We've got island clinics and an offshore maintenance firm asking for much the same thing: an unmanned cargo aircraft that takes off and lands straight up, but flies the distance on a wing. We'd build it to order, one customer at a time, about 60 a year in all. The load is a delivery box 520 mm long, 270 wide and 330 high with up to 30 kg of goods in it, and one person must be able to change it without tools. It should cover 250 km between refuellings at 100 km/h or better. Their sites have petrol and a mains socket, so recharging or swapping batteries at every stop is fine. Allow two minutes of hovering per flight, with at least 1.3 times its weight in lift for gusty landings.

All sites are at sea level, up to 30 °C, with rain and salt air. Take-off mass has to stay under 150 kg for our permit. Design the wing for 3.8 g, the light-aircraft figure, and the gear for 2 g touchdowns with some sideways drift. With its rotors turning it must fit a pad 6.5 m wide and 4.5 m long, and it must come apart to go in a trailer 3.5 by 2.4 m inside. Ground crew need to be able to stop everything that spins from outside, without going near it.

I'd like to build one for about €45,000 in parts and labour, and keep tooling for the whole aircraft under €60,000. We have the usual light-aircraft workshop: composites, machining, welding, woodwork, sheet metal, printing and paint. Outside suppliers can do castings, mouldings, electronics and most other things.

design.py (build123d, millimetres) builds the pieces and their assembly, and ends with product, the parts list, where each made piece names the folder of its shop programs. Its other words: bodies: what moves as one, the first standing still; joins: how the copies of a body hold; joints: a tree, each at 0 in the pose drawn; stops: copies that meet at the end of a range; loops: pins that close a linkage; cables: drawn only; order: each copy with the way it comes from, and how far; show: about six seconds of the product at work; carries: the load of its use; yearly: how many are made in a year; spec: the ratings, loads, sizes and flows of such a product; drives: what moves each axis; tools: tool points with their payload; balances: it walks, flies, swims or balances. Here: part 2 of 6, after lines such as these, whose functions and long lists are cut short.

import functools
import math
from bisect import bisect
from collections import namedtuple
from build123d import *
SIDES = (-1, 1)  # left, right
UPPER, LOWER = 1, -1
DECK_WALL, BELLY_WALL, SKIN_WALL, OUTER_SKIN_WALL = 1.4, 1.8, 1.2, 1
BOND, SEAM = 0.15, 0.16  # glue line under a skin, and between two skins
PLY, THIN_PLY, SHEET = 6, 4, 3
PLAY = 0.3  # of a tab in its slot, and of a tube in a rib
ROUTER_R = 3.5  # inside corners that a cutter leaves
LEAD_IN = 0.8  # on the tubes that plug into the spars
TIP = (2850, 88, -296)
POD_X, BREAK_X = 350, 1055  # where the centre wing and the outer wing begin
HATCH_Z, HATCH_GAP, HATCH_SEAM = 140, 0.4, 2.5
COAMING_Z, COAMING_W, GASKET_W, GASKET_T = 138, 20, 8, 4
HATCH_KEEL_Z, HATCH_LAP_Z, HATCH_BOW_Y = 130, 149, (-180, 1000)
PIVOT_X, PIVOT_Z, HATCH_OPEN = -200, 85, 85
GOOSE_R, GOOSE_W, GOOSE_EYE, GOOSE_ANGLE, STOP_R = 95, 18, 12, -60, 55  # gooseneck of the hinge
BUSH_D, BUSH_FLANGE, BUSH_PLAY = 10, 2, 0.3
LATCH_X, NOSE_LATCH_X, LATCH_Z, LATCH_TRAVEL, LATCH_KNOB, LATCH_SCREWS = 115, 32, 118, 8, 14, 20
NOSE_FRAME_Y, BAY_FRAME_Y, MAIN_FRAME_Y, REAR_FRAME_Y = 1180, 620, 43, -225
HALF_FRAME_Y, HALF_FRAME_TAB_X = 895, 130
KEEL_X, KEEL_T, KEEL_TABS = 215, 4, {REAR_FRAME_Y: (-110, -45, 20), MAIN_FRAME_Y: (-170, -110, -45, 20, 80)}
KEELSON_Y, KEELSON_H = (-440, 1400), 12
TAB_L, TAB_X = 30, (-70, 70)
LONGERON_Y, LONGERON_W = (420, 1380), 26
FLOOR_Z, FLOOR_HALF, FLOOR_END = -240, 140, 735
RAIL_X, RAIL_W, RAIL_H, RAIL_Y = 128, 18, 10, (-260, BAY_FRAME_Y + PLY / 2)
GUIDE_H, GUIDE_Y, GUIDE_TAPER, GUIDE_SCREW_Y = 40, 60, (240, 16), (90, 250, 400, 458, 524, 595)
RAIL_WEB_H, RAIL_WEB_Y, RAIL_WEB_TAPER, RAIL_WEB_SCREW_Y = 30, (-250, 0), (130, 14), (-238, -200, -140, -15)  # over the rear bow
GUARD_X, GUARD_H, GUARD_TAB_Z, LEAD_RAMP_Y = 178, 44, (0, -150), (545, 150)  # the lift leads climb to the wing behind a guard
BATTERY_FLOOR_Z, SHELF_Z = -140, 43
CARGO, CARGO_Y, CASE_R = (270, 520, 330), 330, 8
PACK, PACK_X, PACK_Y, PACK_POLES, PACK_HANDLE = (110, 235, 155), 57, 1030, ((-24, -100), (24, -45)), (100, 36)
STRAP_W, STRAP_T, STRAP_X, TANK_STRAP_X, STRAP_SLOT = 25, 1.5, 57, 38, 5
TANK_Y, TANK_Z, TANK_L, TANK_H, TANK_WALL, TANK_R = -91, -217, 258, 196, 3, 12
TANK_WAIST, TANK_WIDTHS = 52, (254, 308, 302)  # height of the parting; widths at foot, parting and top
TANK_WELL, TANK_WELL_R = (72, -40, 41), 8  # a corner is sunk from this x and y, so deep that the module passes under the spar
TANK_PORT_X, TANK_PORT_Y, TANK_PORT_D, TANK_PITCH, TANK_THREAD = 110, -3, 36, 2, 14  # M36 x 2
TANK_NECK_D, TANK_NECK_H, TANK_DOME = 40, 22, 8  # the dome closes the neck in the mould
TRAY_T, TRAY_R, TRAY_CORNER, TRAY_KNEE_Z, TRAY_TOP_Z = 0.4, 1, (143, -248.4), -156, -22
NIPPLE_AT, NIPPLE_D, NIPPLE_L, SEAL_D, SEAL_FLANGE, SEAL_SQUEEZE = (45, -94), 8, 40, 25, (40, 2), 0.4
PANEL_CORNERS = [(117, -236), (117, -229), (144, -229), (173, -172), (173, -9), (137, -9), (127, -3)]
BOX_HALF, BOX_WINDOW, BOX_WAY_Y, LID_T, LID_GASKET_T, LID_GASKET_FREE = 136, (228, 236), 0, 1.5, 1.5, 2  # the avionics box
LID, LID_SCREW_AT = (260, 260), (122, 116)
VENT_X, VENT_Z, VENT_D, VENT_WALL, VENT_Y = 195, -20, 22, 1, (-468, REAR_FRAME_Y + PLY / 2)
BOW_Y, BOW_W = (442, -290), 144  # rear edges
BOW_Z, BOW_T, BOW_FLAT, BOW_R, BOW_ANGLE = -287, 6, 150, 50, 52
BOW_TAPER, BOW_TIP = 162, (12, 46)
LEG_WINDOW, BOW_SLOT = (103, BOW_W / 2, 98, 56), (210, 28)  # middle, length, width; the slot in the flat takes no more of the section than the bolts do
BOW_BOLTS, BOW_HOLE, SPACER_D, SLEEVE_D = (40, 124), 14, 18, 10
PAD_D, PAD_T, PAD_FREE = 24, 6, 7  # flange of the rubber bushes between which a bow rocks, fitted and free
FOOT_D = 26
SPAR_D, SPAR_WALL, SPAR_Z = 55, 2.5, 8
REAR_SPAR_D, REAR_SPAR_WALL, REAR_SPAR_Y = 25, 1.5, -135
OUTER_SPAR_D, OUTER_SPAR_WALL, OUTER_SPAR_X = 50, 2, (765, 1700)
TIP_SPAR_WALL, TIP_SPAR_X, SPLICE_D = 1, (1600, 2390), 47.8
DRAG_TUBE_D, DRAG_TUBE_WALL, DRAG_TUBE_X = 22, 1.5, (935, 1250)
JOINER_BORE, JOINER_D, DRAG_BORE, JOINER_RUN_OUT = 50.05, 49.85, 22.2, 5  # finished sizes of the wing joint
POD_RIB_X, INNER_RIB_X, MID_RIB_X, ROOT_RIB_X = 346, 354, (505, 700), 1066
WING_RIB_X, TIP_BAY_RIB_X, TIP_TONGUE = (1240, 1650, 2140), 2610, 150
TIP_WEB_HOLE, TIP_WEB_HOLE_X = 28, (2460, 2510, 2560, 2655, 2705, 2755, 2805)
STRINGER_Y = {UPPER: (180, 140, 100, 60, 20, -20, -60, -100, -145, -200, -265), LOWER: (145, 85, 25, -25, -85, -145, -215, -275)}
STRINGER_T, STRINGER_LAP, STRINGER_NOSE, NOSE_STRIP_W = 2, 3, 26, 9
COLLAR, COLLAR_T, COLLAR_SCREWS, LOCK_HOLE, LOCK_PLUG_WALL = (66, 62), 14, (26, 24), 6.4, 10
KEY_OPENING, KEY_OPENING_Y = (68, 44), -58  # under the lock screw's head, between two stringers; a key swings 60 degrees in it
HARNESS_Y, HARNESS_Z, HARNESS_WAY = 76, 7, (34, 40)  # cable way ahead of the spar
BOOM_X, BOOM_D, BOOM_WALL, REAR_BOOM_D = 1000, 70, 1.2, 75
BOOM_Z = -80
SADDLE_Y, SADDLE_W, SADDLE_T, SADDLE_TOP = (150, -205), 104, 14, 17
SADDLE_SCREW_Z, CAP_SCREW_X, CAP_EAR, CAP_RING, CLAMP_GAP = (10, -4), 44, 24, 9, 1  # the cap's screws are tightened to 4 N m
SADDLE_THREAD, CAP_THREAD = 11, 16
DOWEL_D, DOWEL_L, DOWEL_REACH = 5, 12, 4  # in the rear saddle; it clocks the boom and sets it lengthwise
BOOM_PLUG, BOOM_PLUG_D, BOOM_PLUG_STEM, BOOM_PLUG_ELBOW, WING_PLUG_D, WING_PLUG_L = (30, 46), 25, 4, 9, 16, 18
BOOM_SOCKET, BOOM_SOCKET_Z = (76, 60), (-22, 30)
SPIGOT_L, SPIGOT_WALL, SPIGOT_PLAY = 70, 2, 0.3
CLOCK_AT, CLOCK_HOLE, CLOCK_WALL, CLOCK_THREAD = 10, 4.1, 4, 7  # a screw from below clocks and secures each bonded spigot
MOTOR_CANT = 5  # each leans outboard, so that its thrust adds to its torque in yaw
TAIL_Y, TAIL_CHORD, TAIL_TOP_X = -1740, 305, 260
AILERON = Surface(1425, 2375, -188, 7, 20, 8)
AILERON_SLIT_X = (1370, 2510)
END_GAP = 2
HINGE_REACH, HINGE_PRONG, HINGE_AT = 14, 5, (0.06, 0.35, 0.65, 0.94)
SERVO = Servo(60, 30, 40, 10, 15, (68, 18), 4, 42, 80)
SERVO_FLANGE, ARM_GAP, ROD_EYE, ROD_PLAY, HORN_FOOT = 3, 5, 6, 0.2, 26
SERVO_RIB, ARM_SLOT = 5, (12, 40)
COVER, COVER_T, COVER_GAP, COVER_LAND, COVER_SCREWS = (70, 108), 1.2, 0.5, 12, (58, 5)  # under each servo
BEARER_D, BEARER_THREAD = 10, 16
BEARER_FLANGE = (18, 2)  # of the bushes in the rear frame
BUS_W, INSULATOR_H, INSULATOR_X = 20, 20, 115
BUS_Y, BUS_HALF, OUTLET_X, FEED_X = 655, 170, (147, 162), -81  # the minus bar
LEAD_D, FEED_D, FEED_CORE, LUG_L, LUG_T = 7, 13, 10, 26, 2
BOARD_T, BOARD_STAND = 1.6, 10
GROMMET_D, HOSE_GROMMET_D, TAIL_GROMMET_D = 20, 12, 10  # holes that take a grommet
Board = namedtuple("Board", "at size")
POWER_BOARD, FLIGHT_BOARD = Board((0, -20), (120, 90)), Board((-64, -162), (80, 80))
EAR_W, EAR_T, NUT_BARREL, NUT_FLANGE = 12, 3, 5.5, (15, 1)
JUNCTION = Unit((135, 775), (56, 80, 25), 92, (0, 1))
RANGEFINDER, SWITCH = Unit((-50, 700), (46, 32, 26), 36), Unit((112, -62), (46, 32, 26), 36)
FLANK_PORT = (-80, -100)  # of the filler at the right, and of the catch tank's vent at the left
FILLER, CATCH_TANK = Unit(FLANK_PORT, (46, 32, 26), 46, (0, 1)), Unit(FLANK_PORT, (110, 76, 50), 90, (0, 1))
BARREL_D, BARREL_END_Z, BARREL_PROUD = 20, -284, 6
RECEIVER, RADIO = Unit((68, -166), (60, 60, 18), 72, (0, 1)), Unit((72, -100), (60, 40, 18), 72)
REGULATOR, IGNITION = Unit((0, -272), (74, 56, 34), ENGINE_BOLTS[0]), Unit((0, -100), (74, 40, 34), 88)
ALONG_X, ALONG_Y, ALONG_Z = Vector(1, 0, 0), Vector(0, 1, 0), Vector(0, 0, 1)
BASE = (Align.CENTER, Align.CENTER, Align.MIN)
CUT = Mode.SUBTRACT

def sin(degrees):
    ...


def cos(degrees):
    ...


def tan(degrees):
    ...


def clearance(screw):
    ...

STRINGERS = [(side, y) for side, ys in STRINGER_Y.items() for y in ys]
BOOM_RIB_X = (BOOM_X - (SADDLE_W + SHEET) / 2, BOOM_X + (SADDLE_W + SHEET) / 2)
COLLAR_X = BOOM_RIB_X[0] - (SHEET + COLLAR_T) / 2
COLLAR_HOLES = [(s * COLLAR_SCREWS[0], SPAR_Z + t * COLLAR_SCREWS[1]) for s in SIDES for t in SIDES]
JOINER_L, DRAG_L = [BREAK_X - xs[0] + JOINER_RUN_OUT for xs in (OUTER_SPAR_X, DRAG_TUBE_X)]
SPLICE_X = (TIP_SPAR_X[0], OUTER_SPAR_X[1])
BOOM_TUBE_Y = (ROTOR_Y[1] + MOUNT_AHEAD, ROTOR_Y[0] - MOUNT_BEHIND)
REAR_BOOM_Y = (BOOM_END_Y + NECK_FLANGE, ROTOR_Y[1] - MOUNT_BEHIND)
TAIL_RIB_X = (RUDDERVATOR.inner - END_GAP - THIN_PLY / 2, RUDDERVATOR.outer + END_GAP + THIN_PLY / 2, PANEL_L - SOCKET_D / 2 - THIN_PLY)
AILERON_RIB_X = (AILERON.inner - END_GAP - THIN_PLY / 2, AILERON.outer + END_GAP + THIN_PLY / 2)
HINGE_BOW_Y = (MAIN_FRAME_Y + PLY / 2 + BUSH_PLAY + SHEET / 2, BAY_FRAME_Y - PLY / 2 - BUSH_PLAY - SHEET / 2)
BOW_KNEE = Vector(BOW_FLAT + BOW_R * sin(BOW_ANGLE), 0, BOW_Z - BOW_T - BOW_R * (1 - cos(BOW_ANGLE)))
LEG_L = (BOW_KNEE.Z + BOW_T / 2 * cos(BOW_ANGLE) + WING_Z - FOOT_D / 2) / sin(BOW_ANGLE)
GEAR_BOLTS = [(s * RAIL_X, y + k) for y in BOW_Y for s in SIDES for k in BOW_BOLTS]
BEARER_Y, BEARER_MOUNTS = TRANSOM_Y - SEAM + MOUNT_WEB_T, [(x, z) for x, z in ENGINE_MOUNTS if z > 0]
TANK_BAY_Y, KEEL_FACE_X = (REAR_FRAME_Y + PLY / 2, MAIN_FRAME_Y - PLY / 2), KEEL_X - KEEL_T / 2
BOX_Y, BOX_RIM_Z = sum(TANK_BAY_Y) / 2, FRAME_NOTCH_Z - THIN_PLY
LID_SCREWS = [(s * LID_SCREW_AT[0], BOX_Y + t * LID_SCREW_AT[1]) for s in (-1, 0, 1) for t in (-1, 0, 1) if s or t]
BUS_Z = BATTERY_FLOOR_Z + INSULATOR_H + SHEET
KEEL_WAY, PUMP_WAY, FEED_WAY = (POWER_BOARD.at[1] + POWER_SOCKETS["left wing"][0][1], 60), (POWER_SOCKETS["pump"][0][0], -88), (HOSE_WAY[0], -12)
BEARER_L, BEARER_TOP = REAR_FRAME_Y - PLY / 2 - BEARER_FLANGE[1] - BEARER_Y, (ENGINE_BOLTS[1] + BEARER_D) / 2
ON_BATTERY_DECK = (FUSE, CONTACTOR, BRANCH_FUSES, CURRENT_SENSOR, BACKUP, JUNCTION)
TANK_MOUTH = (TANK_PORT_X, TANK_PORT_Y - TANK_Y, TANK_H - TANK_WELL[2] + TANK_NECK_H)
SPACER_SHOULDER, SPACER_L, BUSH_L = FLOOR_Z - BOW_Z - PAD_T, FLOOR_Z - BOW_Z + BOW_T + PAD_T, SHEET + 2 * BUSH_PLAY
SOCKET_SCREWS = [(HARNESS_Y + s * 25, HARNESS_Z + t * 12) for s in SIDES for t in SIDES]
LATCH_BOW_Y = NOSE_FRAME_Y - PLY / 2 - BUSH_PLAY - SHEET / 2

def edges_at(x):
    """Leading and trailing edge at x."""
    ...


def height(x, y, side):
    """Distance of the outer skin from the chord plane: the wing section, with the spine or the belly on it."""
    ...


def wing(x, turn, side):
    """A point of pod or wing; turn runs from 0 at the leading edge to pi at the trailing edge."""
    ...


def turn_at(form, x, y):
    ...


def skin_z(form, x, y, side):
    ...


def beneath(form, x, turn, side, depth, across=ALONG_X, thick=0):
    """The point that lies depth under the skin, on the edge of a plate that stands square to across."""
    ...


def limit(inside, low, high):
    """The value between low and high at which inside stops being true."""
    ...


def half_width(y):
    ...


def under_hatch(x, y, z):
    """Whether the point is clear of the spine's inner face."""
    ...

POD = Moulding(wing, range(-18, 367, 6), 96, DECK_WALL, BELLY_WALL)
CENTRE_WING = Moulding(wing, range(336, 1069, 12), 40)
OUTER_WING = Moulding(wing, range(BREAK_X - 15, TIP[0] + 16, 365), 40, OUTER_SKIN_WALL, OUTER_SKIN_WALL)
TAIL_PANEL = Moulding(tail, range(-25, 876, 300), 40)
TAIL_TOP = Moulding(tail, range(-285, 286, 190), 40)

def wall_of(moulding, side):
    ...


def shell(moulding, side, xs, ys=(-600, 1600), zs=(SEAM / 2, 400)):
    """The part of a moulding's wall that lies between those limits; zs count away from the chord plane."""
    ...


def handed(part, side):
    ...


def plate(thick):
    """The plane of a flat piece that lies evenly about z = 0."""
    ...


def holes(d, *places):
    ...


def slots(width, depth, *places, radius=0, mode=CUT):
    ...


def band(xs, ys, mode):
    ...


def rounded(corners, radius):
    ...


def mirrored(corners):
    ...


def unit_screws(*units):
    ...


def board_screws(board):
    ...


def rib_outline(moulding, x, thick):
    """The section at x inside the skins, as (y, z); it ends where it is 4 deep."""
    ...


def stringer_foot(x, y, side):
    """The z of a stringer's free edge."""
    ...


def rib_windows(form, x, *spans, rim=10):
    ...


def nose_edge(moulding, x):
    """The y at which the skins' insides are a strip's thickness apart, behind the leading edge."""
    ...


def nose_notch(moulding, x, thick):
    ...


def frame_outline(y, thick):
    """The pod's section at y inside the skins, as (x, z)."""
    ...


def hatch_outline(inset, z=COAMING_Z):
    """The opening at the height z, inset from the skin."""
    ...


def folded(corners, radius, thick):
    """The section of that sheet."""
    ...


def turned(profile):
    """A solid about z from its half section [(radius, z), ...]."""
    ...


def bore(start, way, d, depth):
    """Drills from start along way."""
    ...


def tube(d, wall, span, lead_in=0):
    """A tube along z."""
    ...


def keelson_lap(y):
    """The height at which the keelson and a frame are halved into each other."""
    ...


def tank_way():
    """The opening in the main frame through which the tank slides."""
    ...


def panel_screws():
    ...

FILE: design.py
def make_keel():
    """It hangs the pod on both spars, and takes the pod's pitching moment from a collar on the main one."""
    ends = (REAR_FRAME_Y + PLY / 2, MAIN_FRAME_Y - PLY / 2)
    under, over = [lambda y, side=side: skin_z(wing, KEEL_X, y, side) - side * 22 for side in (LOWER, UPPER)]
    with BuildPart() as keel:
        with BuildSketch(plate(KEEL_T)):
            add(rib_outline(POD, KEEL_X, KEEL_T))
            band(ends, (-300, 300), Mode.INTERSECT)
            slots(2 * PLY, TAB_L, *[(y, z) for y, tabs in zip(ends, KEEL_TABS.values()) for z in tabs], mode=Mode.ADD)
            spar_holes()
            for span, low, high in (((-200, -102), under, lambda y: -34), ((-58, 18), under, lambda y: -48), ((-150, -58), lambda y: 42, over)):
                add(rounded([(y, low(y)) for y in span] + [(y, high(y)) for y in span[::-1]], 8), mode=CUT)
            holes(clearance(5), *COLLAR_HOLES)
            holes(GROMMET_D, KEEL_WAY)
            holes(BARREL_D + 1, FLANK_PORT)
            holes(4, *unit_screws(FILLER, CATCH_TANK))  # M4
        extrude(amount=KEEL_T)
    return keel.part


def make_keelson():
    """It backs the seam between the halves of the belly."""
    turns = [turn_at(wing, 0, KEELSON_Y[0] + (KEELSON_Y[1] - KEELSON_Y[0]) * k / 92) for k in range(93)]
    with BuildPart() as keelson:
        with BuildSketch(plate(PLY)):
            with BuildLine():
                outer, inner = [Spline([tuple(beneath(wing, 0, turn, LOWER, BELLY_WALL + depth))[1:] for turn in turns]) for depth in (BOND, KEELSON_H)]
                Line(outer @ 0, inner @ 0)
                Line(outer @ 1, inner @ 1)
            make_face()
            for y in (REAR_FRAME_Y, MAIN_FRAME_Y, BAY_FRAME_Y, HALF_FRAME_Y, NOSE_FRAME_Y):
                band((y - (PLY + PLAY) / 2, y + (PLY + PLAY) / 2), (keelson_lap(y), 0), CUT)
        extrude(amount=PLY)
    return keelson.part


def longeron_edge(y, side):
    """The inside of deck or belly next to the chine, less the glue line."""
    slope = (half_width(y + 1) - half_width(y - 1)) / 2
    return limit(lambda x: height(x, y, side) > THIN_PLY, 0, half_width(y)) - (wall_of(POD, side) + BOND) * math.hypot(1, slope)


def make_longeron(side):
    """One lies in the belly and one in the deck; bonded together, they back the seam."""
    stations = range(LONGERON_Y[0], LONGERON_Y[1] + 1, 40)
    with BuildPart() as longeron:
        with BuildSketch(plate(THIN_PLY)):
            with BuildLine():
                outer = Spline([(longeron_edge(y, side), y) for y in stations])
                inner = Spline([(longeron_edge(y, LOWER) - LONGERON_W + 1, y) for y in stations])
                Line(outer @ 0, inner @ 0)
                Line(outer @ 1, inner @ 1)
            make_face()
        extrude(amount=THIN_PLY)
    return longeron.part


def make_coaming():
    with BuildPart() as ring:
        with BuildSketch(plate(PLY)):
            add(hatch_outline(0))
            add(hatch_outline(COAMING_W), mode=CUT)
        extrude(amount=PLY)
    return ring.part


def make_gasket():
    with BuildPart() as gasket:
        with BuildSketch(plate(GASKET_T)):
            add(hatch_outline(0.5, HATCH_Z))
            add(hatch_outline(0.5 + GASKET_W, HATCH_Z), mode=CUT)
        extrude(amount=GASKET_T)
    return gasket.part


def floor_tabs(*ends):
    slots(TAB_L, 2 * PLY, *[(x, y) for x in TAB_X for y in ends], mode=Mode.ADD)


def strap_slots(y, length, x=STRAP_X):
    """A strap is drawn tight against their inner edges."""
    slots(STRAP_W + PLAY, STRAP_SLOT, *[(s * x, y + t * (length + STRAP_SLOT) / 2) for s in SIDES for t in SIDES])


def make_floor():
    rear = REAR_FRAME_Y + PLY / 2
    with BuildPart() as floor:
        with BuildSketch(plate(PLY)):
            add(rounded(mirrored([(FLOOR_HALF, rear), (FLOOR_HALF, BAY_FRAME_Y + 20), (90, FLOOR_END)]), 4))
            floor_tabs(rear)
            slots(180, 210, (0, TANK_Y), radius=25)
            slots(196, 190, *[(0, CARGO_Y + s * 110) for s in SIDES], radius=35)
            strap_slots(TANK_Y, TANK_L, TANK_STRAP_X)
            strap_slots(CARGO_Y, CARGO[1])
            holes(SPACER_D + PLAY, *[(x, y) for x, y in GEAR_BOLTS if y > rear])
            holes(clearance(4), *unit_screws(RANGEFINDER))
            holes(BARREL_D + 1, RANGEFINDER.at)
        extrude(amount=PLY)
    return floor.part


def make_battery_floor():
    ends = (BAY_FRAME_Y + PLY / 2, NOSE_FRAME_Y - PLY / 2)
    with BuildPart() as floor:
        with BuildSketch(plate(PLY)):
            add(rounded(mirrored([(200, ends[0]), (186, 820), (158, 980), (108, ends[1])]), 4))
            floor_tabs(*ends)
            slots(76, 190, *[(s * PACK_X, PACK_Y) for s in SIDES], radius=20)
            slots(120, 36, (-95, 860), radius=12)
            strap_slots(PACK_Y, PACK[1])
            holes(clearance(5), *[(s * INSULATOR_X, BUS_Y) for s in SIDES])
            slots(TAB_L + PLAY, PLY + PLAY, *[(s * HALF_FRAME_TAB_X, HALF_FRAME_Y) for s in SIDES])
            holes(NUT_BARREL + 0.2, *unit_screws(*ON_BATTERY_DECK))
            holes(10, JUNCTION.at)
        extrude(amount=PLY)
    return floor.part


def make_shelf():
    """The roof of the tank bay, sealed to both frames and both keels."""
    with BuildPart() as shelf:
        with BuildSketch(plate(PLY)):
            band((BOND - KEEL_FACE_X, KEEL_FACE_X - BOND), TANK_BAY_Y, Mode.ADD)
            floor_tabs(*TANK_BAY_Y)
            holes(HOSE_GROMMET_D, PUMP_WAY)
            holes(clearance(3), *board_screws(POWER_BOARD), *board_screws(FLIGHT_BOARD))
            holes(NUT_BARREL + 0.2, *unit_screws(RECEIVER, RADIO))
        extrude(amount=PLY)
    return shelf.part


def box_ways(side):
    return [(y, KEEL_WAY[1]) for y in [KEEL_WAY[0]] + [BOX_WAY_Y] * (side > 0)]


def make_box_wall(side):
    """With shelf, frames, rim and lid, the two walls shut the boards in."""
    with BuildPart() as wall:
        with BuildSketch(plate(THIN_PLY)):
            band(TANK_BAY_Y, (SHELF_Z, BOX_RIM_Z), Mode.ADD)
            holes(GROMMET_D, *box_ways(side))
        extrude(amount=THIN_PLY)
    return wall.part


def make_box_ring(size, thick):
    """The rim of the avionics box, or the gasket on it; the nuts' barrels stand proud of the rim and stop the lid."""
    with BuildPart() as ring:
        with BuildSketch(plate(thick)):
            slots(*size, (0, BOX_Y), mode=Mode.ADD)
            slots(*BOX_WINDOW, (0, BOX_Y), radius=6)
            slots(NUT_FLANGE[0] + 5, NUT_FLANGE[0] + 5, *[(x, y) for x, y in LID_SCREWS if not x], radius=6, mode=Mode.ADD)
            holes(NUT_BARREL + 0.2, *LID_SCREWS)
        extrude(amount=thick)
    return ring.part


def make_box_rim():
    return make_box_ring((2 * BOX_HALF, TANK_BAY_Y[1] - TANK_BAY_Y[0]), THIN_PLY)


def make_box_lid():
    with BuildPart() as lid:
        with BuildSketch(plate(LID_T)):
            slots(*LID, (0, BOX_Y), radius=3, mode=Mode.ADD)
            holes(clearance(4), *LID_SCREWS)
        extrude(amount=LID_T)
    return lid.part


TRAY = [(s * x, z) for s in SIDES for x, z in (TRAY_CORNER, (KEEL_FACE_X, TRAY_KNEE_Z), (KEEL_FACE_X, TRAY_TOP_Z))[::s]]


def tray_wall_holes(side):
    """Diameter and (y, z) of the holes for the filler at the right, and for the catch tank at the left."""
    return [(BARREL_D + 1, FLANK_PORT)] + [(clearance(4), place) for place in unit_screws(FILLER if side > 0 else CATCH_TANK)]


def tray_floor_holes():
    return [(NIPPLE_D - 2, NIPPLE_AT)] + [(SPACER_D + PLAY, (x, y)) for x, y in GEAR_BOLTS if TANK_BAY_Y[0] < y < TANK_BAY_Y[1]]


def make_tray():
    """The bottom and the sides of the tank bay, bedded in fuel-tank sealant on keels, frames and gear spacers. It drains overboard, and keeps petrol off the belly."""
    with BuildPart() as tray:
        with BuildSketch(Plane.XZ.offset(-TANK_BAY_Y[1])):
            add(folded(TRAY, TRAY_R, TRAY_T))
        extrude(amount=TANK_BAY_Y[1] - TANK_BAY_Y[0])
        for d, place in tray_floor_holes():
            bore((*place, TRAY_CORNER[1]), ALONG_Z, d, TRAY_T)
        for s in SIDES:
            for d, place in tray_wall_holes(s):
                bore((s * KEEL_FACE_X, *place), (-s, 0, 0), d, TRAY_T)
    return tray.part


def make_tank_bearer():
    """The tank slides on two of them, level with the sill of the main frame."""
    with BuildPart() as bearer:
        with BuildSketch(plate(PLY)):
            band(TANK_BAY_Y, (FLOOR_Z, TANK_Z), Mode.ADD)
            slots(60, 20, *[(BOX_Y + k * 80, FLOOR_Z) for k in (-1, 0, 1)], radius=8)
        extrude(amount=PLY)
    return bearer.part


def make_tank_panel(thick, gasket=False):
    with BuildPart() as panel:
        with BuildSketch(plate(thick)):
            add(rounded(mirrored(PANEL_CORNERS), 2))
            holes(clearance(4), *panel_screws())
            if gasket:
                add(tank_way(), mode=CUT)
        extrude(amount=thick)
    return panel.part


def make_cargo_guide():
    (taper, low), top = GUIDE_TAPER, FLOOR_Z + GUIDE_H
    with BuildPart() as guide:
        with BuildSketch(plate(SHEET)):
            Polygon((GUIDE_Y, FLOOR_Z), (RAIL_Y[1], FLOOR_Z), (RAIL_Y[1], top), (GUIDE_Y + taper, top), (GUIDE_Y, FLOOR_Z + low), align=None)
            holes(clearance(4), *[(y, FLOOR_Z + RAIL_H / 2) for y in GUIDE_SCREW_Y])
        extrude(amount=SHEET)
    return guide.part


def make_rail_web():
    """Bonded and screwed along a rail beside the tank, and let through the rear frame, it is the web of the beam that takes the rear bow."""
    (rear, front), (taper, low), top = RAIL_WEB_Y, RAIL_WEB_TAPER, FLOOR_Z + RAIL_WEB_H
    with BuildPart() as web:
        with BuildSketch(plate(SHEET)):
            Polygon((rear, FLOOR_Z), (front, FLOOR_Z), (front, FLOOR_Z + low), (front - taper, top), (rear, top), align=None)
            holes(clearance(4), *[(y, FLOOR_Z + RAIL_H / 2) for y in RAIL_WEB_SCREW_Y])
        extrude(amount=SHEET)
    return web.part


def make_lead_guard():
    """It stands between the cargo and the lift leads, which are tied to its back."""
    (front, rear), half, (rear_z, front_z) = LEAD_RAMP_Y, GUARD_H / 2, GUARD_TAB_Z
    ends, lead_z = (MAIN_FRAME_Y + PLY / 2, BAY_FRAME_Y - PLY / 2), BUS_Z + LEAD_D / 2 + 2
    with BuildPart() as guard:
        with BuildSketch(plate(THIN_PLY)):
            Polygon((ends[0], rear_z - half), (rear, rear_z - half), (front, lead_z - half), (ends[1], front_z - 20), (ends[1], front_z + 20), (front + 15, front_z + 20),
                    (front + 15, lead_z + half), (rear, rear_z + half), (ends[0], rear_z + half), align=None)
            slots(2 * PLY, TAB_L, *zip(ends, GUARD_TAB_Z), mode=Mode.ADD)
        extrude(amount=THIN_PLY)
    return guard.part


def make_rail():
    with BuildPart() as rail:
        with Locations((0, sum(RAIL_Y) / 2, 0)):
            Box(RAIL_W, RAIL_Y[1] - RAIL_Y[0], RAIL_H, align=BASE)
        for y in sorted({y for _, y in GEAR_BOLTS}):
            bore((0, y, 0), (0, 0, 1), 6, RAIL_H)  # M6
        for y in RAIL_WEB_SCREW_Y + GUIDE_SCREW_Y:
            bore((-RAIL_W / 2, y, RAIL_H / 2), ALONG_X, 4, RAIL_W)  # M4, right through: one rail serves either side
    return rail.part


REGULATOR_HOLE = REGULATOR.at[1] - BEARER_Y  # along a bearer, from its rear end
# It passes through the rear frame, so that a bearer's screw tightens on metal
BEARER_BUSH = ([(SLEEVE_D / 2 - 0.3, 0), (SLEEVE_D / 2, 0.3), (SLEEVE_D / 2, PLY), (BEARER_FLANGE[0] / 2, PLY), (BEARER_FLANGE[0] / 2, PLY + BEARER_FLANGE[1])],
               [(clearance(6) / 2, 0), (clearance(6) / 2, PLY + BEARER_FLANGE[1])])


def make_bearer():
    """It ties an upper isolator to the rear frame; the regulator lies across the two."""
    with BuildPart() as bearer:
        Box(BEARER_D, BEARER_D, BEARER_L, align=BASE)
        bore((0, BEARER_D / 2, REGULATOR_HOLE), (0, -1, 0), 4, BEARER_D)  # M4
        for z, way in ((0, 1), (BEARER_L, -1)):
            bore((0, 0, z), (0, 0, way), 6, BEARER_THREAD)  # M6
            bore((0, 0, z), (0, 0, way), 5, BEARER_THREAD + 4)
    return bearer.part


def make_vent_pipe():
    """It lets air into the top of the tank bay; petrol and its vapour sink, and leave by the tray's drain, on the ground as in flight."""
    return tube(VENT_D, VENT_WALL, VENT_Y)


def tank_well(inset):
    x, y, depth = TANK_WELL
    with BuildPart() as well:
        for z, grow in ((TANK_H - depth - inset, inset), (TANK_H + 10, inset + 2)):
            with BuildSketch(Plane((x + 100, y - TANK_Y + 100, z))):
                RectangleRounded(200 + 2 * grow, 200 + 2 * grow, 24 + grow)
        loft(ruled=True)
        fillet(well.edges().group_by(Axis.Z)[0], TANK_WELL_R + inset)
    return well.part


def tank_body(inset):
    levels = (inset, TANK_WAIST, TANK_H - inset)
    shortened = (3, 0, 6)  # draft
    flare = (TANK_WIDTHS[1] - TANK_WIDTHS[0]) / 2 / TANK_WAIST
    across = (math.hypot(1, flare) - flare, 1, 1)  # keeps the wall even where it slopes
    with BuildPart() as tank:
        for z, width, less, share in zip(levels, TANK_WIDTHS, shortened, across):
            with BuildSketch(Plane.XY.offset(z)):
                RectangleRounded(width - 2 * inset * share, TANK_L - less - 2 * inset, TANK_R + 10 - inset)
        loft(ruled=True)
        floor, *_, roof = tank.edges().group_by(Axis.Z)
        fillet(floor + roof, TANK_R - inset)
        add(tank_well(inset), mode=CUT)
        fillet(tank.edges(Select.NEW), TANK_WELL_R - inset)
        with Locations((TANK_PORT_X, TANK_PORT_Y - TANK_Y, TANK_H - TANK_WELL[2] - inset)):
            Cylinder(TANK_NECK_D / 2 - inset, TANK_NECK_H + TANK_DOME, align=BASE)
        root, top = tank.edges().filter_by(GeomType.CIRCLE).filter_by(lambda edge: edge.is_closed).sort_by(Axis.Z)
        fillet(root, TANK_WALL + inset)
        fillet(top, 2 * TANK_WALL - inset)
    return tank.part


def make_tank():
    """It holds 13.5 litres, and passes under the spars, through the main frame and up through the hatch."""
    with BuildPart() as tank:
        add(tank_body(0))
        add(tank_body(TANK_WALL), mode=CUT)
        bore(TANK_MOUTH, ALONG_Z, TANK_NECK_D + 2, TANK_DOME + 1)
        bore(TANK_MOUTH, (0, 0, -1), TANK_PORT_D, TANK_THREAD + 2 * TANK_PITCH)
    return tank.part


def make_minus_bar():
    """The common return, and the only bare conductor: all that carries plus is cased or sheathed."""
    with BuildPart() as copper:
        with BuildSketch(plate(SHEET)):
            RectangleRounded(2 * BUS_HALF, BUS_W, 2)
            holes(clearance(5), *[(s * x, 0) for s in SIDES for x in (INSULATOR_X, *OUTLET_X)])
            holes(clearance(6), (FEED_X, 0))
        extrude(amount=SHEET)
    return copper.part


def make_board(board):
    with BuildPart() as bare:
        with BuildSketch():
            RectangleRounded(*board.size, 3)
            holes(3.2, *board_screws(Board((0, 0), board.size)))
        extrude(amount=BOARD_T)
    return bare.part


# ---------------------------------------------------------------- hatch frame

def opening_at(y):
    return limit(lambda x: under_hatch(x, y, COAMING_Z), 0, 220) - COAMING_W


def bow_beam(y):
    half = opening_at(y) - 14
    band((-half, half), (HATCH_KEEL_Z, 300), Mode.ADD)


def keel_lap():
    band((-(PLY + PLAY) / 2, (PLY + PLAY) / 2), (HATCH_LAP_Z, 300), CUT)


def latch_holes(x):
    holes(5.5, (x, LATCH_Z))
    holes(3, *[(x + s * LATCH_SCREWS / 2, LATCH_Z) for s in SIDES])  # M3


def make_hatch_bow(y):
    with BuildPart() as bow:
        with BuildSketch(plate(PLY)):
            bow_beam(y)
            add(frame_outline(y, PLY), mode=Mode.INTERSECT)
            keel_lap()
        extrude(amount=PLY)
    return bow.part


def make_hinge_bow(y):
    """A bow of the hatch with its gooseneck at the left and the latch's lug at the right."""
    with BuildPart() as bow:
        with BuildSketch(plate(SHEET)):
            bow_beam(y)
            with BuildLine():
                arc = CenterArc((PIVOT_X, PIVOT_Z), GOOSE_R, GOOSE_ANGLE, 38 - GOOSE_ANGLE, mode=Mode.PRIVATE)
            SlotArc(arc, GOOSE_W)
            with Locations(Location((PIVOT_X, PIVOT_Z), GOOSE_ANGLE)):
                Circle(GOOSE_EYE)
                Rectangle(GOOSE_R, GOOSE_W, align=(Align.MIN, Align.CENTER))
            half = opening_at(y) - 14
            band((LATCH_X - 17, max(half, LATCH_X + 17)), (LATCH_Z - 9, HATCH_KEEL_Z + 5), Mode.ADD)
            add(frame_outline(y, SHEET), mode=Mode.INTERSECT)
            keel_lap()
            holes(BUSH_D + 0.3, (PIVOT_X, PIVOT_Z))
            latch_holes(LATCH_X)
        extrude(amount=SHEET)
    return bow.part


def make_latch_bow():
    """It carries the latch that holds the hatch's nose down on its gasket."""
    with BuildPart() as bow:
        with BuildSketch(plate(SHEET)):
            bow_beam(LATCH_BOW_Y)
            band((NOSE_LATCH_X - 17, NOSE_LATCH_X + 17), (LATCH_Z - 9, HATCH_KEEL_Z + 5), Mode.ADD)
            add(frame_outline(LATCH_BOW_Y, SHEET / 2), mode=Mode.INTERSECT)
            keel_lap()
            latch_holes(NOSE_LATCH_X)
        extrude(amount=SHEET)
    return bow.part


def make_hatch_keel():
    ends = [limit(lambda y: under_hatch(0, y, COAMING_Z), 430, far) - way * (COAMING_W + 25) for far, way in ((-480, -1), (1450, 1))]
    turns = [turn_at(wing, 0, ends[0] + (ends[1] - ends[0]) * k / 32) for k in range(33)]
    crown = [beneath(wing, 0, turn, UPPER, DECK_WALL + BOND) for turn in turns]
    with BuildPart() as keel:
        with BuildSketch(plate(PLY)):
            with BuildLine():
                top = Spline([(p.Y, p.Z) for p in crown])
                Polyline(top @ 1, (crown[-1].Y, HATCH_KEEL_Z), (crown[0].Y, HATCH_KEEL_Z), top @ 0)
            make_face()
            for places, thick in ((HATCH_BOW_Y, PLY), ((*HINGE_BOW_Y, LATCH_BOW_Y), SHEET)):
                slots(thick + PLAY, 60, *[(y, HATCH_LAP_Z - 30) for y in places])
        extrude(amount=PLY)
    return keel.part


BUSH = ([(BUSH_D / 2 - 0.3, 0), (BUSH_D / 2, 0.3), (BUSH_D / 2, BUSH_L), (BUSH_D / 2 + 3, BUSH_L), (BUSH_D / 2 + 3, BUSH_L + BUSH_FLANGE)],
        [(clearance(5) / 2, 0), (clearance(5) / 2, BUSH_L + BUSH_FLANGE)])


def make_turned(profile):
    """profile: the outside and the inside, each as [(radius, z), ...] with z rising."""
    outside, inside = profile
    return turned(outside + inside[::-1])


# ---------------------------------------------------------------- landing gear

def make_bow():
    """Spring bow."""
    with BuildPart() as bow:
        with BuildSketch(Plane.XZ):
            with BuildLine():
                under = Line((0, BOW_Z - BOW_T), (BOW_FLAT, BOW_Z - BOW_T))
                over = Line((0, BOW_Z), (BOW_FLAT, BOW_Z))
                knees = [JernArc(line @ 1, (1, 0), r, -BOW_ANGLE) for line, r in ((under, BOW_R), (over, BOW_R + BOW_T))]
                Line(knees[0] @ 1, knees[1] @ 1)
                Line(under @ 0, over @ 0)
            make_face()
        extrude(amount=-BOW_W)
        with BuildSketch(Plane(BOW_KNEE, x_dir=(cos(BOW_ANGLE), 0, -sin(BOW_ANGLE)), z_dir=(sin(BOW_ANGLE), 0, cos(BOW_ANGLE)))):
            with BuildLine():
                Polyline(leg_corners(), close=True)
            make_face()
            with Locations(LEG_WINDOW[:2]):
                SlotOverall(*LEG_WINDOW[2:], mode=CUT)
        extrude(amount=BOW_T)
        for y in BOW_BOLTS:
            bore((RAIL_X, y, BOW_Z), (0, 0, -1), BOW_HOLE, BOW_T)
        mirror(about=Plane.YZ)
        with BuildSketch(Plane((0, BOW_W / 2, BOW_Z))):
            SlotOverall(*BOW_SLOT)
        extrude(amount=-BOW_T, mode=CUT)
    return bow.part


def leg_corners():
    """A leg in the flat, from its knee outward."""
    tip = LEG_L - FOOT_D / 2 - 2
    return [(0, 0), (BOW_TAPER, 0), (tip, BOW_TIP[0]), (LEG_L + 4, BOW_TIP[0]), (LEG_L + 4, BOW_TIP[1]), (tip, BOW_TIP[1]), (BOW_TAPER, BOW_W), (0, BOW_W)]


# From the rail down: it passes through floor and belly, and its sleeve through the bow and both rubber bushes, so that the screw tightens on metal.
SPACER = ([(SPACER_D / 2 - 0.5, 0), (SPACER_D / 2, 0.5), (SPACER_D / 2, SPACER_SHOULDER - 2.5), (PAD_D / 2, SPACER_SHOULDER - 2.5), (PAD_D / 2, SPACER_SHOULDER),
           (SLEEVE_D / 2, SPACER_SHOULDER), (SLEEVE_D / 2, SPACER_L - 0.3), (SLEEVE_D / 2 - 0.3, SPACER_L)], [(clearance(6) / 2, 0), (clearance(6) / 2, SPACER_L)])

# ---------------------------------------------------------------- wing

def spar_holes(main=SPAR_D, rear=REAR_SPAR_D):
    holes(main + PLAY, (0, SPAR_Z))
    if rear:
        holes(rear + PLAY, (REAR_SPAR_Y, SPAR_Z))


def harness_way():
    slots(*HARNESS_WAY, (HARNESS_Y, HARNESS_Z), radius=6)


def make_spar():
    """Its ends are honed for the joiners."""
    with BuildPart() as spar:
        add(tube(SPAR_D, SPAR_WALL, (-BREAK_X, BREAK_X)))
        for s in SIDES:
            bore((0, 0, s * BREAK_X), (0, 0, -s), JOINER_BORE, JOINER_L)
            bore((-SPAR_D / 2, 0, s * COLLAR_X), (1, 0, 0), LOCK_HOLE, SPAR_D / 2)
    return spar.part


def make_rear_spar():
    """Its ends are reamed for the drag tubes."""
    with BuildPart() as spar:
        add(tube(REAR_SPAR_D, REAR_SPAR_WALL, (-BREAK_X, BREAK_X)))
        for s in SIDES:
            bore((0, 0, s * BREAK_X), (0, 0, -s), DRAG_BORE, DRAG_L)
    return spar.part


def make_outer_spar():
    """Its root is the joiner, ground to size, that slides into the centre spar; its other end is ground for the tip spar."""
    with BuildPart() as spar:
        add(tube(OUTER_SPAR_D, OUTER_SPAR_WALL, OUTER_SPAR_X, LEAD_IN))
        for d, span in ((JOINER_D, (OUTER_SPAR_X[0], OUTER_SPAR_X[0] + JOINER_L)), (SPLICE_D, SPLICE_X)):
            add(tube(SPAR_D, (SPAR_D - d) / 2, span), mode=CUT)
        bore((-OUTER_SPAR_D / 2, 0, COLLAR_X), (1, 0, 0), LOCK_HOLE, OUTER_SPAR_D)
    return spar.part


def make_lock_plug():
    """Bonded in the joiner, it takes the thread of the screw that locks the outer wing. Tapped right through, it serves either side."""
    d = OUTER_SPAR_D - 2 * OUTER_SPAR_WALL - SPIGOT_PLAY
    with BuildPart() as plug:
        add(tube(d, LOCK_PLUG_WALL, (-COLLAR_T / 2, COLLAR_T / 2)))
        bore((-d / 2, 0, 0), (1, 0, 0), 6, d)  # M6
    return plug.part


def make_tip_spar():
    """It is bonded over the outer spar's end. At 3.8 g the splice comes to 310 MPa, and the joiner to 290."""
    return tube(OUTER_SPAR_D, TIP_SPAR_WALL, TIP_SPAR_X)


def make_drag_tube():
    """The dowel that clocks the outer wing in the rear spar."""
    return tube(DRAG_TUBE_D, DRAG_TUBE_WALL, DRAG_TUBE_X, LEAD_IN)


def stringer_ribs(moulding, y, side):
    """The x and the thickness of each rib that a stringer is halved into. In the outer wing it ends where it would meet the nose, the aileron or the servo's cover."""
    if moulding is CENTRE_WING:
        return dict.fromkeys((INNER_RIB_X, *MID_RIB_X), THIN_PLY) | ({BOOM_RIB_X[0]: SHEET} if side == UPPER else {})
    ribs = {ROOT_RIB_X: PLY, servo_rib_x(AILERON): SERVO_RIB} | dict.fromkeys((*WING_RIB_X, *AILERON_RIB_X, TIP_BAY_RIB_X), THIN_PLY)
    at_cover = side == LOWER and abs(y - cover_middle(AILERON)[1]) < COVER[1] / 2
    last = AILERON_RIB_X[0] if y < web_y(AILERON)[0] else servo_rib_x(AILERON) if at_cover else TIP[0]
    return {x: ribs[x] for x in sorted(ribs) if x <= last and edges_at(x)[0] - y > STRINGER_NOSE}


def stringer_notches(moulding, x):
    for side, y in STRINGERS:
        if x in stringer_ribs(moulding, y, side):
            band((y - (STRINGER_T + PLAY) / 2, y + (STRINGER_T + PLAY) / 2), (stringer_foot(x, y, side) + side * STRINGER_LAP, side * 100), CUT)


def make_stringer(moulding, side, number):
    """They keep the upper skin smooth to 3.8 g, or to 2.3 g under 30 K of sun, and the lower one to -1.8 g. Their notches space the ribs."""
    y = STRINGER_Y[side][number]
    ribs = stringer_ribs(moulding, y, side)
    end = BOOM_RIB_X[side == UPPER] - SHEET / 2 if moulding is CENTRE_WING else TIP[0] - THIN_PLY if TIP_BAY_RIB_X in ribs else max(ribs) + ribs[max(ribs)] / 2
    xs = [min(ribs) - ribs[min(ribs)] / 2, end]
    stations = [xs[0] - 2 + (xs[1] - xs[0] + 4) * k / 60 for k in range(61)]
    crown = [beneath(wing, x, turn_at(wing, x, y), side, wall_of(moulding, side) + BOND, ALONG_Y, STRINGER_T) for x in stations]
    with BuildPart() as stringer:
        with BuildSketch(plate(STRINGER_T)):
            with BuildLine():
                top, foot = Spline([(p.X, p.Z) for p in crown]), Spline([(x, stringer_foot(x, y, side)) for x in stations])
                Line(top @ 0, foot @ 0)
                Line(top @ 1, foot @ 1)
            make_face()
            band(xs, (-100, 100), Mode.INTERSECT)
            for x, thick in ribs.items():
                band((x - (thick + PLAY) / 2, x + (thick + PLAY) / 2), (-side * 20, stringer_foot(x, y, side) + side * STRINGER_LAP), CUT)
            if moulding is CENTRE_WING and abs(y) < COLLAR[0] / 2:
                slots(COLLAR_T + 2, COLLAR[1] + 2, (COLLAR_X, SPAR_Z))
        extrude(amount=STRINGER_T)
    return stringer.part


def make_nose_strip(moulding):
    """It lies in the ribs' noses, and both skins lap onto it at the leading edge."""
    start, end = {CENTRE_WING: (INNER_RIB_X - THIN_PLY / 2, BREAK_X), OUTER_WING: (ROOT_RIB_X - PLY / 2, TIP[0] - THIN_PLY),
                  TAIL_PANEL: (PLY / 2, TAIL_RIB_X[-1] + THIN_PLY / 2), TAIL_TOP: (PLY / 2 - TAIL_TOP_X, TAIL_TOP_X - PLY / 2)}[moulding]
    count = len(moulding.stations)
    line = [(x, nose_edge(moulding, x)) for x in [start + (end - start) * k / count for k in range(count + 1)]]
    with BuildPart() as strip:
        with BuildSketch(plate(PLY)):
            with BuildLine():
                front, back = [Spline([(x, y - inset) for x, y in line]) for inset in (0, NOSE_STRIP_W)]
                Line(front @ 0, back @ 0)
                Line(front @ 1, back @ 1)
            make_face()
        extrude(amount=PLY)
    return strip.part


def make_centre_rib(moulding, x):
    with BuildPart() as rib:
        with BuildSketch(plate(THIN_PLY)):
            add(rib_outline(moulding, x, THIN_PLY))
            spar_holes()
            harness_way()
            rib_windows(wing, x, (108, 205), (-108, -42), (-215, -162), rim=13)
            if moulding is CENTRE_WING:
                stringer_notches(moulding, x)
                nose_notch(moulding, x, THIN_PLY)
        extrude(amount=THIN_PLY)
    return rib.part


def make_boom_rib(x):
    """Two of them carry the saddles between them."""
    with BuildPart() as rib:
        with BuildSketch(plate(SHEET)):
            add(rib_outline(CENTRE_WING, x, SHEET))
            spar_holes()
            if x < BOOM_X:
                harness_way()
                holes(clearance(5), *COLLAR_HOLES)
                stringer_notches(CENTRE_WING, x)
            else:
                holes(WING_PLUG_D + 2, (HARNESS_Y, HARNESS_Z))
                holes(clearance(4), *SOCKET_SCREWS)
            nose_notch(CENTRE_WING, x, SHEET)
            holes(clearance(5), *[(y, z) for y in SADDLE_Y for z in SADDLE_SCREW_Z])
            holes(40, (-76, SPAR_Z))
            holes(24, (-172, SPAR_Z), (123, SPAR_Z), (188, 5))
        extrude(amount=SHEET)
    return rib.part


def make_collar(lock):
    """Bonded on the main spar and screwed to a keel or a boom rib, it passes torque between them. At the boom the head of the screw that locks the outer wing bears on its back."""
    with BuildPart() as collar:
        with BuildSketch(plate(COLLAR_T)):
            slots(*COLLAR, (0, SPAR_Z), radius=7, mode=Mode.ADD)
            holes(SPAR_D + PLAY, (0, SPAR_Z))
            holes(5, *COLLAR_HOLES)  # M5
        extrude(amount=COLLAR_T)
        if lock:
            bore((-COLLAR[0] / 2, SPAR_Z, 0), (1, 0, 0), LOCK_HOLE, COLLAR[0] / 2)
    return collar.part


def web_y(surface):
    """Middle of the fixed web and of the moving one."""
    return [surface.hinge_y + way * (HINGE_REACH + PLY / 2) for way in (1, -1)]


def web_slot(surface):
    slots(PLY + PLAY, 12 + PLAY, (web_y(surface)[0], surface.servo_z))


def end_at_web(surface):
    band((web_y(surface)[0] + PLY / 2 + PLAY / 2, 400), (-100, 100), Mode.INTERSECT)


def make_wing_rib(x, thick=THIN_PLY):
    with BuildPart() as rib:
        with BuildSketch(plate(thick)):
            add(rib_outline(OUTER_WING, x, thick))
            spar_holes(OUTER_SPAR_D, DRAG_TUBE_D if x < DRAG_TUBE_X[1] else 0)
            holes(WING_PLUG_D + PLAY, (HARNESS_Y, HARNESS_Z))
            rib_windows(wing, x, (-108, -40))
            if x < AILERON.inner:
                rib_windows(wing, x, (98, edges_at(x)[0] - 40))
            if x in AILERON_RIB_X:
                web_slot(AILERON)
            elif x > AILERON.inner:
                end_at_web(AILERON)
            stringer_notches(OUTER_WING, x)
            nose_notch(OUTER_WING, x, thick)
        extrude(amount=thick)
    return rib.part


def make_tip_bay_rib():
    """It is halved into the tip web."""
    with BuildPart() as rib:
        with BuildSketch(plate(THIN_PLY)):
            add(rib_outline(OUTER_WING, TIP_BAY_RIB_X, THIN_PLY))
            band((-(PLY + PLAY) / 2, (PLY + PLAY) / 2), (-100, SPAR_Z + 12), CUT)
            rib_windows(wing, TIP_BAY_RIB_X, (-140, -25))
            stringer_notches(OUTER_WING, TIP_BAY_RIB_X)
            nose_notch(OUTER_WING, TIP_BAY_RIB_X, THIN_PLY)
        extrude(amount=THIN_PLY)
    return rib.part


def make_tip_rib():
    with BuildPart() as rib:
        with BuildSketch(plate(THIN_PLY)):
            add(rib_outline(OUTER_WING, TIP[0] - THIN_PLY / 2, THIN_PLY))
        extrude(amount=THIN_PLY)
    return rib.part


def web_blank(moulding, y, xs):
    """A spanwise web between the skins, as (x, z)."""
    form = moulding.form

    def edge(x, side):
        return side * (min(abs(skin_z(form, x, y + s * PLY / 2, side)) for s in SIDES) - wall_of(moulding, side) - BOND)

    with BuildLine() as outline:
        top, bottom = [Spline([(x, edge(x, side)) for x in (xs[0], sum(xs) / 2, xs[1])]) if form is wing else Line(*[(x, edge(x, side)) for x in xs])
                       for side in (UPPER, LOWER)]
        Line(top @ 0, bottom @ 0)
        Line(top @ 1, bottom @ 1)
    make_face(outline.edges())


def make_tip_web():
    """It carries the tip beyond the spar's end."""
    xs = (TIP_SPAR_X[1] + BOND, TIP[0] - THIN_PLY)
    half = math.sqrt((OUTER_SPAR_D / 2 - TIP_SPAR_WALL - BOND) ** 2 - (PLY / 2) ** 2)
    with BuildPart() as web:
        with BuildSketch(plate(PLY)):
            web_blank(OUTER_WING, 0, xs)
            slots(2 * TIP_TONGUE, 2 * half, (xs[0], SPAR_Z), radius=3, mode=Mode.ADD)
            band((TIP_BAY_RIB_X - (THIN_PLY + PLAY) / 2, TIP_BAY_RIB_X + (THIN_PLY + PLAY) / 2), (SPAR_Z + 12, 100), CUT)
            holes(TIP_WEB_HOLE, *[(x, SPAR_Z) for x in TIP_WEB_HOLE_X])
        extrude(amount=PLY)
    return web.part


# ---------------------------------------------------------------- control surfaces and their linkages

def hinges(surface):
    return [surface.inner + share * (surface.outer - surface.inner) for share in HINGE_AT]


def horn_x(surface):
    return (surface.inner + surface.outer) / 2


def servo_face_x(surface):
    """Where the servo's flange bears, so that its arm and the horn lie in one plane."""
    return horn_x(surface) - SHEET / 2 - ARM_GAP - SERVO.height


def servo_rib_x(surface):
    return servo_face_x(surface) - SERVO_RIB / 2


def servo_y(surface):
    return surface.hinge_y + math.sqrt(SERVO.rod**2 - (surface.servo_z - surface.hinge_z) ** 2)


def hinge_gap(form, surface, side):
    """Between the fixed and the moving skin: room for the full throw."""
    lever = abs(skin_z(form, surface.inner, surface.hinge_y, side) - surface.hinge_z)
    return math.ceil(lever * sin(surface.throw) + 1)


def servo_seat(servo, y, z, way=1):
    """Window and tapped holes for a servo whose output lies at (y, z) and whose case runs on along way."""
    middle = y + way * (servo.length / 2 - servo.offset)
    slots(servo.length + 0.6, servo.width + 0.6, (middle, z), radius=1)
    holes(servo.screw, *[(middle + s * servo.holes[0] / 2, z + t * servo.holes[1] / 2) for s in SIDES for t in SIDES])


def make_wing_servo_rib():
    with BuildPart() as rib:
        with BuildSketch(plate(SERVO_RIB)):
            add(rib_outline(OUTER_WING, servo_rib_x(AILERON), SERVO_RIB))
            end_at_web(AILERON)
            spar_holes(OUTER_SPAR_D, 0)
            rib_windows(wing, servo_rib_x(AILERON), (34, 130))
            servo_seat(SERVO, servo_y(AILERON), AILERON.servo_z)
            stringer_notches(OUTER_WING, servo_rib_x(AILERON))
            nose_notch(OUTER_WING, servo_rib_x(AILERON), SERVO_RIB)
        extrude(amount=SERVO_RIB)
    return rib.part


def cover_middle(surface):
    return servo_face_x(surface) + 2 + COVER[0] / 2, servo_y(surface) + SERVO.length / 2 - SERVO.offset


# A servo's cover: a flat land on each backing strip, and a rolled arc between them. Its y axis points aft from its front edge, its z axis outward
Cover = namedtuple("Cover", "start aft rise lands radius angle slot")


@functools.cache
def cover_of(moulding, surface):
    x, y = cover_middle(surface)
    edges = [y + s * COVER[1] / 2 for s in (1, -1)]
    inner = lambda y, x=x: beneath(moulding.form, x, turn_at(moulding.form, x, y), LOWER, moulding.lower + BOND)
    ways = [(inner(y - 1) - inner(y + 1)).normalized() for y in edges]
    chord, angle = inner(edges[1]) - inner(edges[0]), ways[0].get_angle(ways[1])
    legs = [chord.length * sin(chord.get_angle(way)) / sin(angle) for way in ways[::-1]]
    radius = round((min(legs) - COVER_LAND) / tan(angle / 2), -1)
    rise = sum(inner(y, x + 1).Z - inner(y, x - 1).Z for y in edges) / 4
    return Cover(inner(edges[0]), ways[0], rise, [leg - radius * tan(angle / 2) for leg in legs], radius, angle, (horn_x(surface) - x, edges[0] - servo_y(surface)))


def cover_ends(cover):
    """The front and the rear edge; at each, y points into the cover."""
    return [Location(), Pos(0, cover.lands[0], -cover.radius) * Rot(-cover.angle, 0, 0) * Pos(0, cover.lands[1], cover.radius) * Rot(0, 0, 180)]


def cover_screws():
    return [(s * COVER_SCREWS[0] / 2, COVER_SCREWS[1]) for s in SIDES]


def make_servo_cover(moulding, surface, hand):
    """It lies flush in the lower skin, and the servo comes out through its opening."""
    cover = cover_of(moulding, surface)
    with BuildPart() as lid:
        with BuildSketch(Plane.YZ.offset(-COVER[0] / 2)):
            with BuildLine():
                ends = []
                for z in (0, COVER_T):
                    land = Line((0, z), (cover.lands[0], z))
                    roll = JernArc(land @ 1, (1, 0), cover.radius + z, -cover.angle)
                    ends += [PolarLine(roll @ 1, cover.lands[1], -cover.angle) @ 1]
                Line(*ends)
                Line((0, 0), (0, COVER_T))
            make_face()
        extrude(amount=COVER[0])
        fillet(lid.edges().group_by(SortBy.LENGTH)[0], ROUTER_R)
        extrude(window(hand * cover.slot[0], cover.slot[1], *ARM_SLOT), 30, dir=(0, 0, 1), both=True, mode=CUT)
        with Locations(*[end * Pos(x, y, 0) for end in cover_ends(cover) for x, y in cover_screws()]):
            Cylinder(clearance(3) / 2, 4 * COVER_T, mode=CUT)
    return lid.part


def make_cover_strip():
    """Half of it is bonded inside the skin, and the cover is screwed to the other half."""
    with BuildPart() as strip:
        with BuildSketch(Plane.XY.offset(-SHEET)):
            RectangleRounded(COVER[0], 4 * COVER_SCREWS[1], 3)
            holes(3, *cover_screws())  # M3
        extrude(amount=SHEET)
    return strip.part


def make_fixed_web(moulding, surface):
    """It closes the cove and takes the hinges."""
    xs = (surface.inner - END_GAP, surface.outer + END_GAP)
    with BuildPart() as web:
        with BuildSketch(plate(PLY)):
            web_blank(moulding, web_y(surface)[0], xs)
            slots(2 * THIN_PLY, 12, *[(x, surface.servo_z) for x in xs], mode=Mode.ADD)
            holes(HINGE_PRONG + PLAY, *[(x, surface.hinge_z) for x in hinges(surface)])
        extrude(amount=PLY)
    return web.part


def make_moving_web(moulding, surface):
    with BuildPart() as web:
        with BuildSketch(plate(PLY)):
            web_blank(moulding, web_y(surface)[1], (surface.inner, surface.outer))
            holes(HINGE_PRONG + PLAY, *[(x, surface.hinge_z) for x in hinges(surface)])
        extrude(amount=PLY)
    return web.part


def behind_web(moulding, surface, x, thick):
    add(rib_outline(moulding, x, thick))
    band((-400, web_y(surface)[1] - PLY / 2), (-100, 100), Mode.INTERSECT)


def make_end_rib(moulding, surface, x):
    with BuildPart() as rib:
        with BuildSketch(plate(THIN_PLY)):
            behind_web(moulding, surface, x, THIN_PLY)
        extrude(amount=THIN_PLY)
    return rib.part


def make_horn(moulding, surface):
    """The middle rib."""
    back, eye = web_y(surface)[1] - PLY / 2, (surface.hinge_y, surface.hinge_z - SERVO.arm)
    under = skin_z(moulding.form, horn_x(surface), back, LOWER) - 3
    with BuildPart() as horn:
        with BuildSketch(plate(SHEET)):
            behind_web(moulding, surface, horn_x(surface), SHEET)
            Polygon((back, 0), (back - HORN_FOOT, 0), (back - HORN_FOOT, under), (eye[0] - 3, eye[1] - 4), (eye[0] + 3, eye[1] + 4), (back, under), align=None)
            with Locations(eye):
                Circle(6)
            holes(3, eye)  # M3
        extrude(amount=SHEET)
    return horn.part


def surface_cuts(moulding, surface, side):
    """What is routed out of a fixed skin: the cove, and below it the opening for the servo's cover."""
    front = surface.hinge_y + hinge_gap(moulding.form, surface, side) / 2
    inner, outer, behind = surface.inner - END_GAP, surface.outer + END_GAP, -345
    corners = [(inner, behind), (inner, front), (outer, front), (outer, behind)]
    if surface is AILERON and side == UPPER:
        rear = 2 * surface.hinge_y - front
        corners[1:3] = [(inner, rear), (AILERON_SLIT_X[0], rear), (AILERON_SLIT_X[0], front), (AILERON_SLIT_X[1], front), (AILERON_SLIT_X[1], rear), (outer, rear)]
    cuts = [rounded(corners, ROUTER_R)]
    if side == LOWER:
        cuts.append(window(*cover_middle(surface), *[size + 2 * COVER_GAP for size in COVER]))
    return cuts


def window(x, y, width, length):
    return rounded([(x + s * width / 2, y + t * length / 2) for s, t in ((-1, -1), (1, -1), (1, 1), (-1, 1))], ROUTER_R)


def centre_wing_cuts(side):
    """By the boom ribs: the saddles come through, the lock screw and its key go in, and the boom's socket drops out for repair."""
    if side == UPPER:
        return []
    saddles = [window(BOOM_X + 10, y, SADDLE_W + 24, SADDLE_T + 4) for y in SADDLE_Y]
    return saddles + [window(BOOM_X + SADDLE_W / 2, HARNESS_Y, 2 * BOOM_SOCKET[0] + 6, BOOM_SOCKET[1] + 6), window(COLLAR_X + (COLLAR_T - KEY_OPENING[0]) / 2, KEY_OPENING_Y, *KEY_OPENING)]


def horn_cuts(surface, side):
    back = web_y(surface)[1] - PLY / 2 - HORN_FOOT - 3
    return [window(horn_x(surface), (back + surface.hinge_y + 10) / 2, 8, surface.hinge_y + 10 - back)] if side == LOWER else []


def routed(skin, cuts):
    with BuildPart() as piece:
        add(skin)
        for cut in cuts:
            extrude(cut, 100, dir=(0, 0, 1), both=True, mode=CUT)
    return piece.part


def make_centre_skin(hand, side):
    return handed(routed(shell(CENTRE_WING, side, (POD_X + 2 * SEAM, BREAK_X)), centre_wing_cuts(side)), hand)


def make_wing_skin(hand, side):
    return handed(routed(shell(OUTER_WING, side, (BREAK_X + 3 * SEAM, TIP[0])), surface_cuts(OUTER_WING, AILERON, side)), hand)


def make_surface_skin(moulding, surface, side, hand=1):
    front = surface.hinge_y - hinge_gap(moulding.form, surface, side) / 2
    return handed(routed(shell(moulding, side, (surface.inner, surface.outer), (-400, front)), horn_cuts(surface, side)), hand)


# ---------------------------------------------------------------- booms

def saddle_outline():
    with BuildSketch() as outline:
        band((-SADDLE_W / 2, SADDLE_W / 2), (CLAMP_GAP / 2, SADDLE_TOP - BOOM_Z), Mode.ADD)
        holes(BOOM_D, (0, 0))
        slots(SADDLE_W - 36, 46, (0, 66), radius=10)
    return outline.sketch


def make_saddle():
    with BuildPart() as saddle:
        with BuildSketch(plate(SADDLE_T)):
            add(saddle_outline())
        extrude(amount=SADDLE_T)
        for s in SIDES:
            bore((s * CAP_SCREW_X, CLAMP_GAP / 2, 0), (0, 1, 0), 6, CAP_THREAD)  # M6
            bore((s * CAP_SCREW_X, CLAMP_GAP / 2, 0), (0, 1, 0), 5, CAP_THREAD + 4)
            for z in SADDLE_SCREW_Z:
                bore((s * SADDLE_W / 2, z - BOOM_Z, 0), (-s, 0, 0), 5, SADDLE_THREAD)  # M5
                bore((s * SADDLE_W / 2, z - BOOM_Z, 0), (-s, 0, 0), 4.2, SADDLE_THREAD + 3)
        bore((0, 0, 0), (0, 1, 0), DOWEL_D, BOOM_D / 2 + DOWEL_L)
    return saddle.part


def cap_outline():
    with BuildSketch() as outline:
        Circle(BOOM_D / 2 + CAP_RING)
        Rectangle(SADDLE_W, 2 * CAP_EAR)
        band((-60, 60), (-60, -CLAMP_GAP / 2), Mode.INTERSECT)
        holes(BOOM_D, (0, 0))
        fillet([v for v in outline.vertices() if abs(v.Y + CAP_EAR) < 0.01 and abs(v.X) < SADDLE_W / 2 - 1], ROUTER_R)
    return outline.sketch


def make_saddle_cap():
    with BuildPart() as cap:
        with BuildSketch(plate(SADDLE_T)):
            add(cap_outline())
        extrude(amount=SADDLE_T)
        for s in SIDES:
            bore((s * CAP_SCREW_X, 0, 0), (0, -1, 0), clearance(6), CAP_EAR)
    return cap.part


def clock_hole(d, z, angle=0):
    """Start and way of a radial hole in a tube or spigot along z, so many degrees round from its underside."""
    out = Vector(sin(angle), -cos(angle), 0)
    return out * d / 2 + Vector(0, 0, z), -out


def boom_holes(side):
    """For the plug, inboard on the neutral axis, where lift does not stress the tube; for the saddle's dowel above."""
    ways = [(*clock_hole(BOOM_D, y, angle), d, 10) for y, angle, d in ((HARNESS_Y, side * 90, BOOM_PLUG_D), (SADDLE_Y[1], 180, DOWEL_D + 0.1))]
    return ways + [(*clock_hole(BOOM_D, y - way * CLOCK_AT, side * MOTOR_CANT), CLOCK_HOLE, 5) for y, way in zip(BOOM_TUBE_Y, SIDES)]


def rear_boom_holes(side):
    """For the screws of the upright neck and of the canted mount."""
    return [(*clock_hole(REAR_BOOM_D, y - way * CLOCK_AT, angle), CLOCK_HOLE, 5) for y, way, angle in zip(REAR_BOOM_Y, SIDES, (0, side * MOTOR_CANT))]


def make_boom(side):
    with BuildPart() as boom:
        add(tube(BOOM_D, BOOM_WALL, BOOM_TUBE_Y))
        for hole in boom_holes(side):
            bore(*hole)
    return boom.part


def make_rear_boom(side):
    with BuildPart() as boom:
        add(tube(REAR_BOOM_D, BOOM_WALL, REAR_BOOM_Y))
        for hole in rear_boom_holes(side):
            bore(*hole)
    return boom.part


def spigot_d(tube_d):
    return tube_d - 2 * BOOM_WALL - SPIGOT_PLAY


def spigot(tube_d, z, way, length=SPIGOT_L):
    """Outside and inside of a hollow spigot that leaves its shoulder at z along way, from its mouth inward. Its wall is thicker under the screw."""
    r, mouth, step = spigot_d(tube_d) / 2, z + way * length, z + way * (CLOCK_AT + 6)
    return ([(r - 1, mouth), (r, mouth - way), (r, z), (tube_d / 2, z)],
            [(r - SPIGOT_WALL, mouth), (r - SPIGOT_WALL, step), (r - CLOCK_WALL, step), (r - CLOCK_WALL, z + way * 2)])
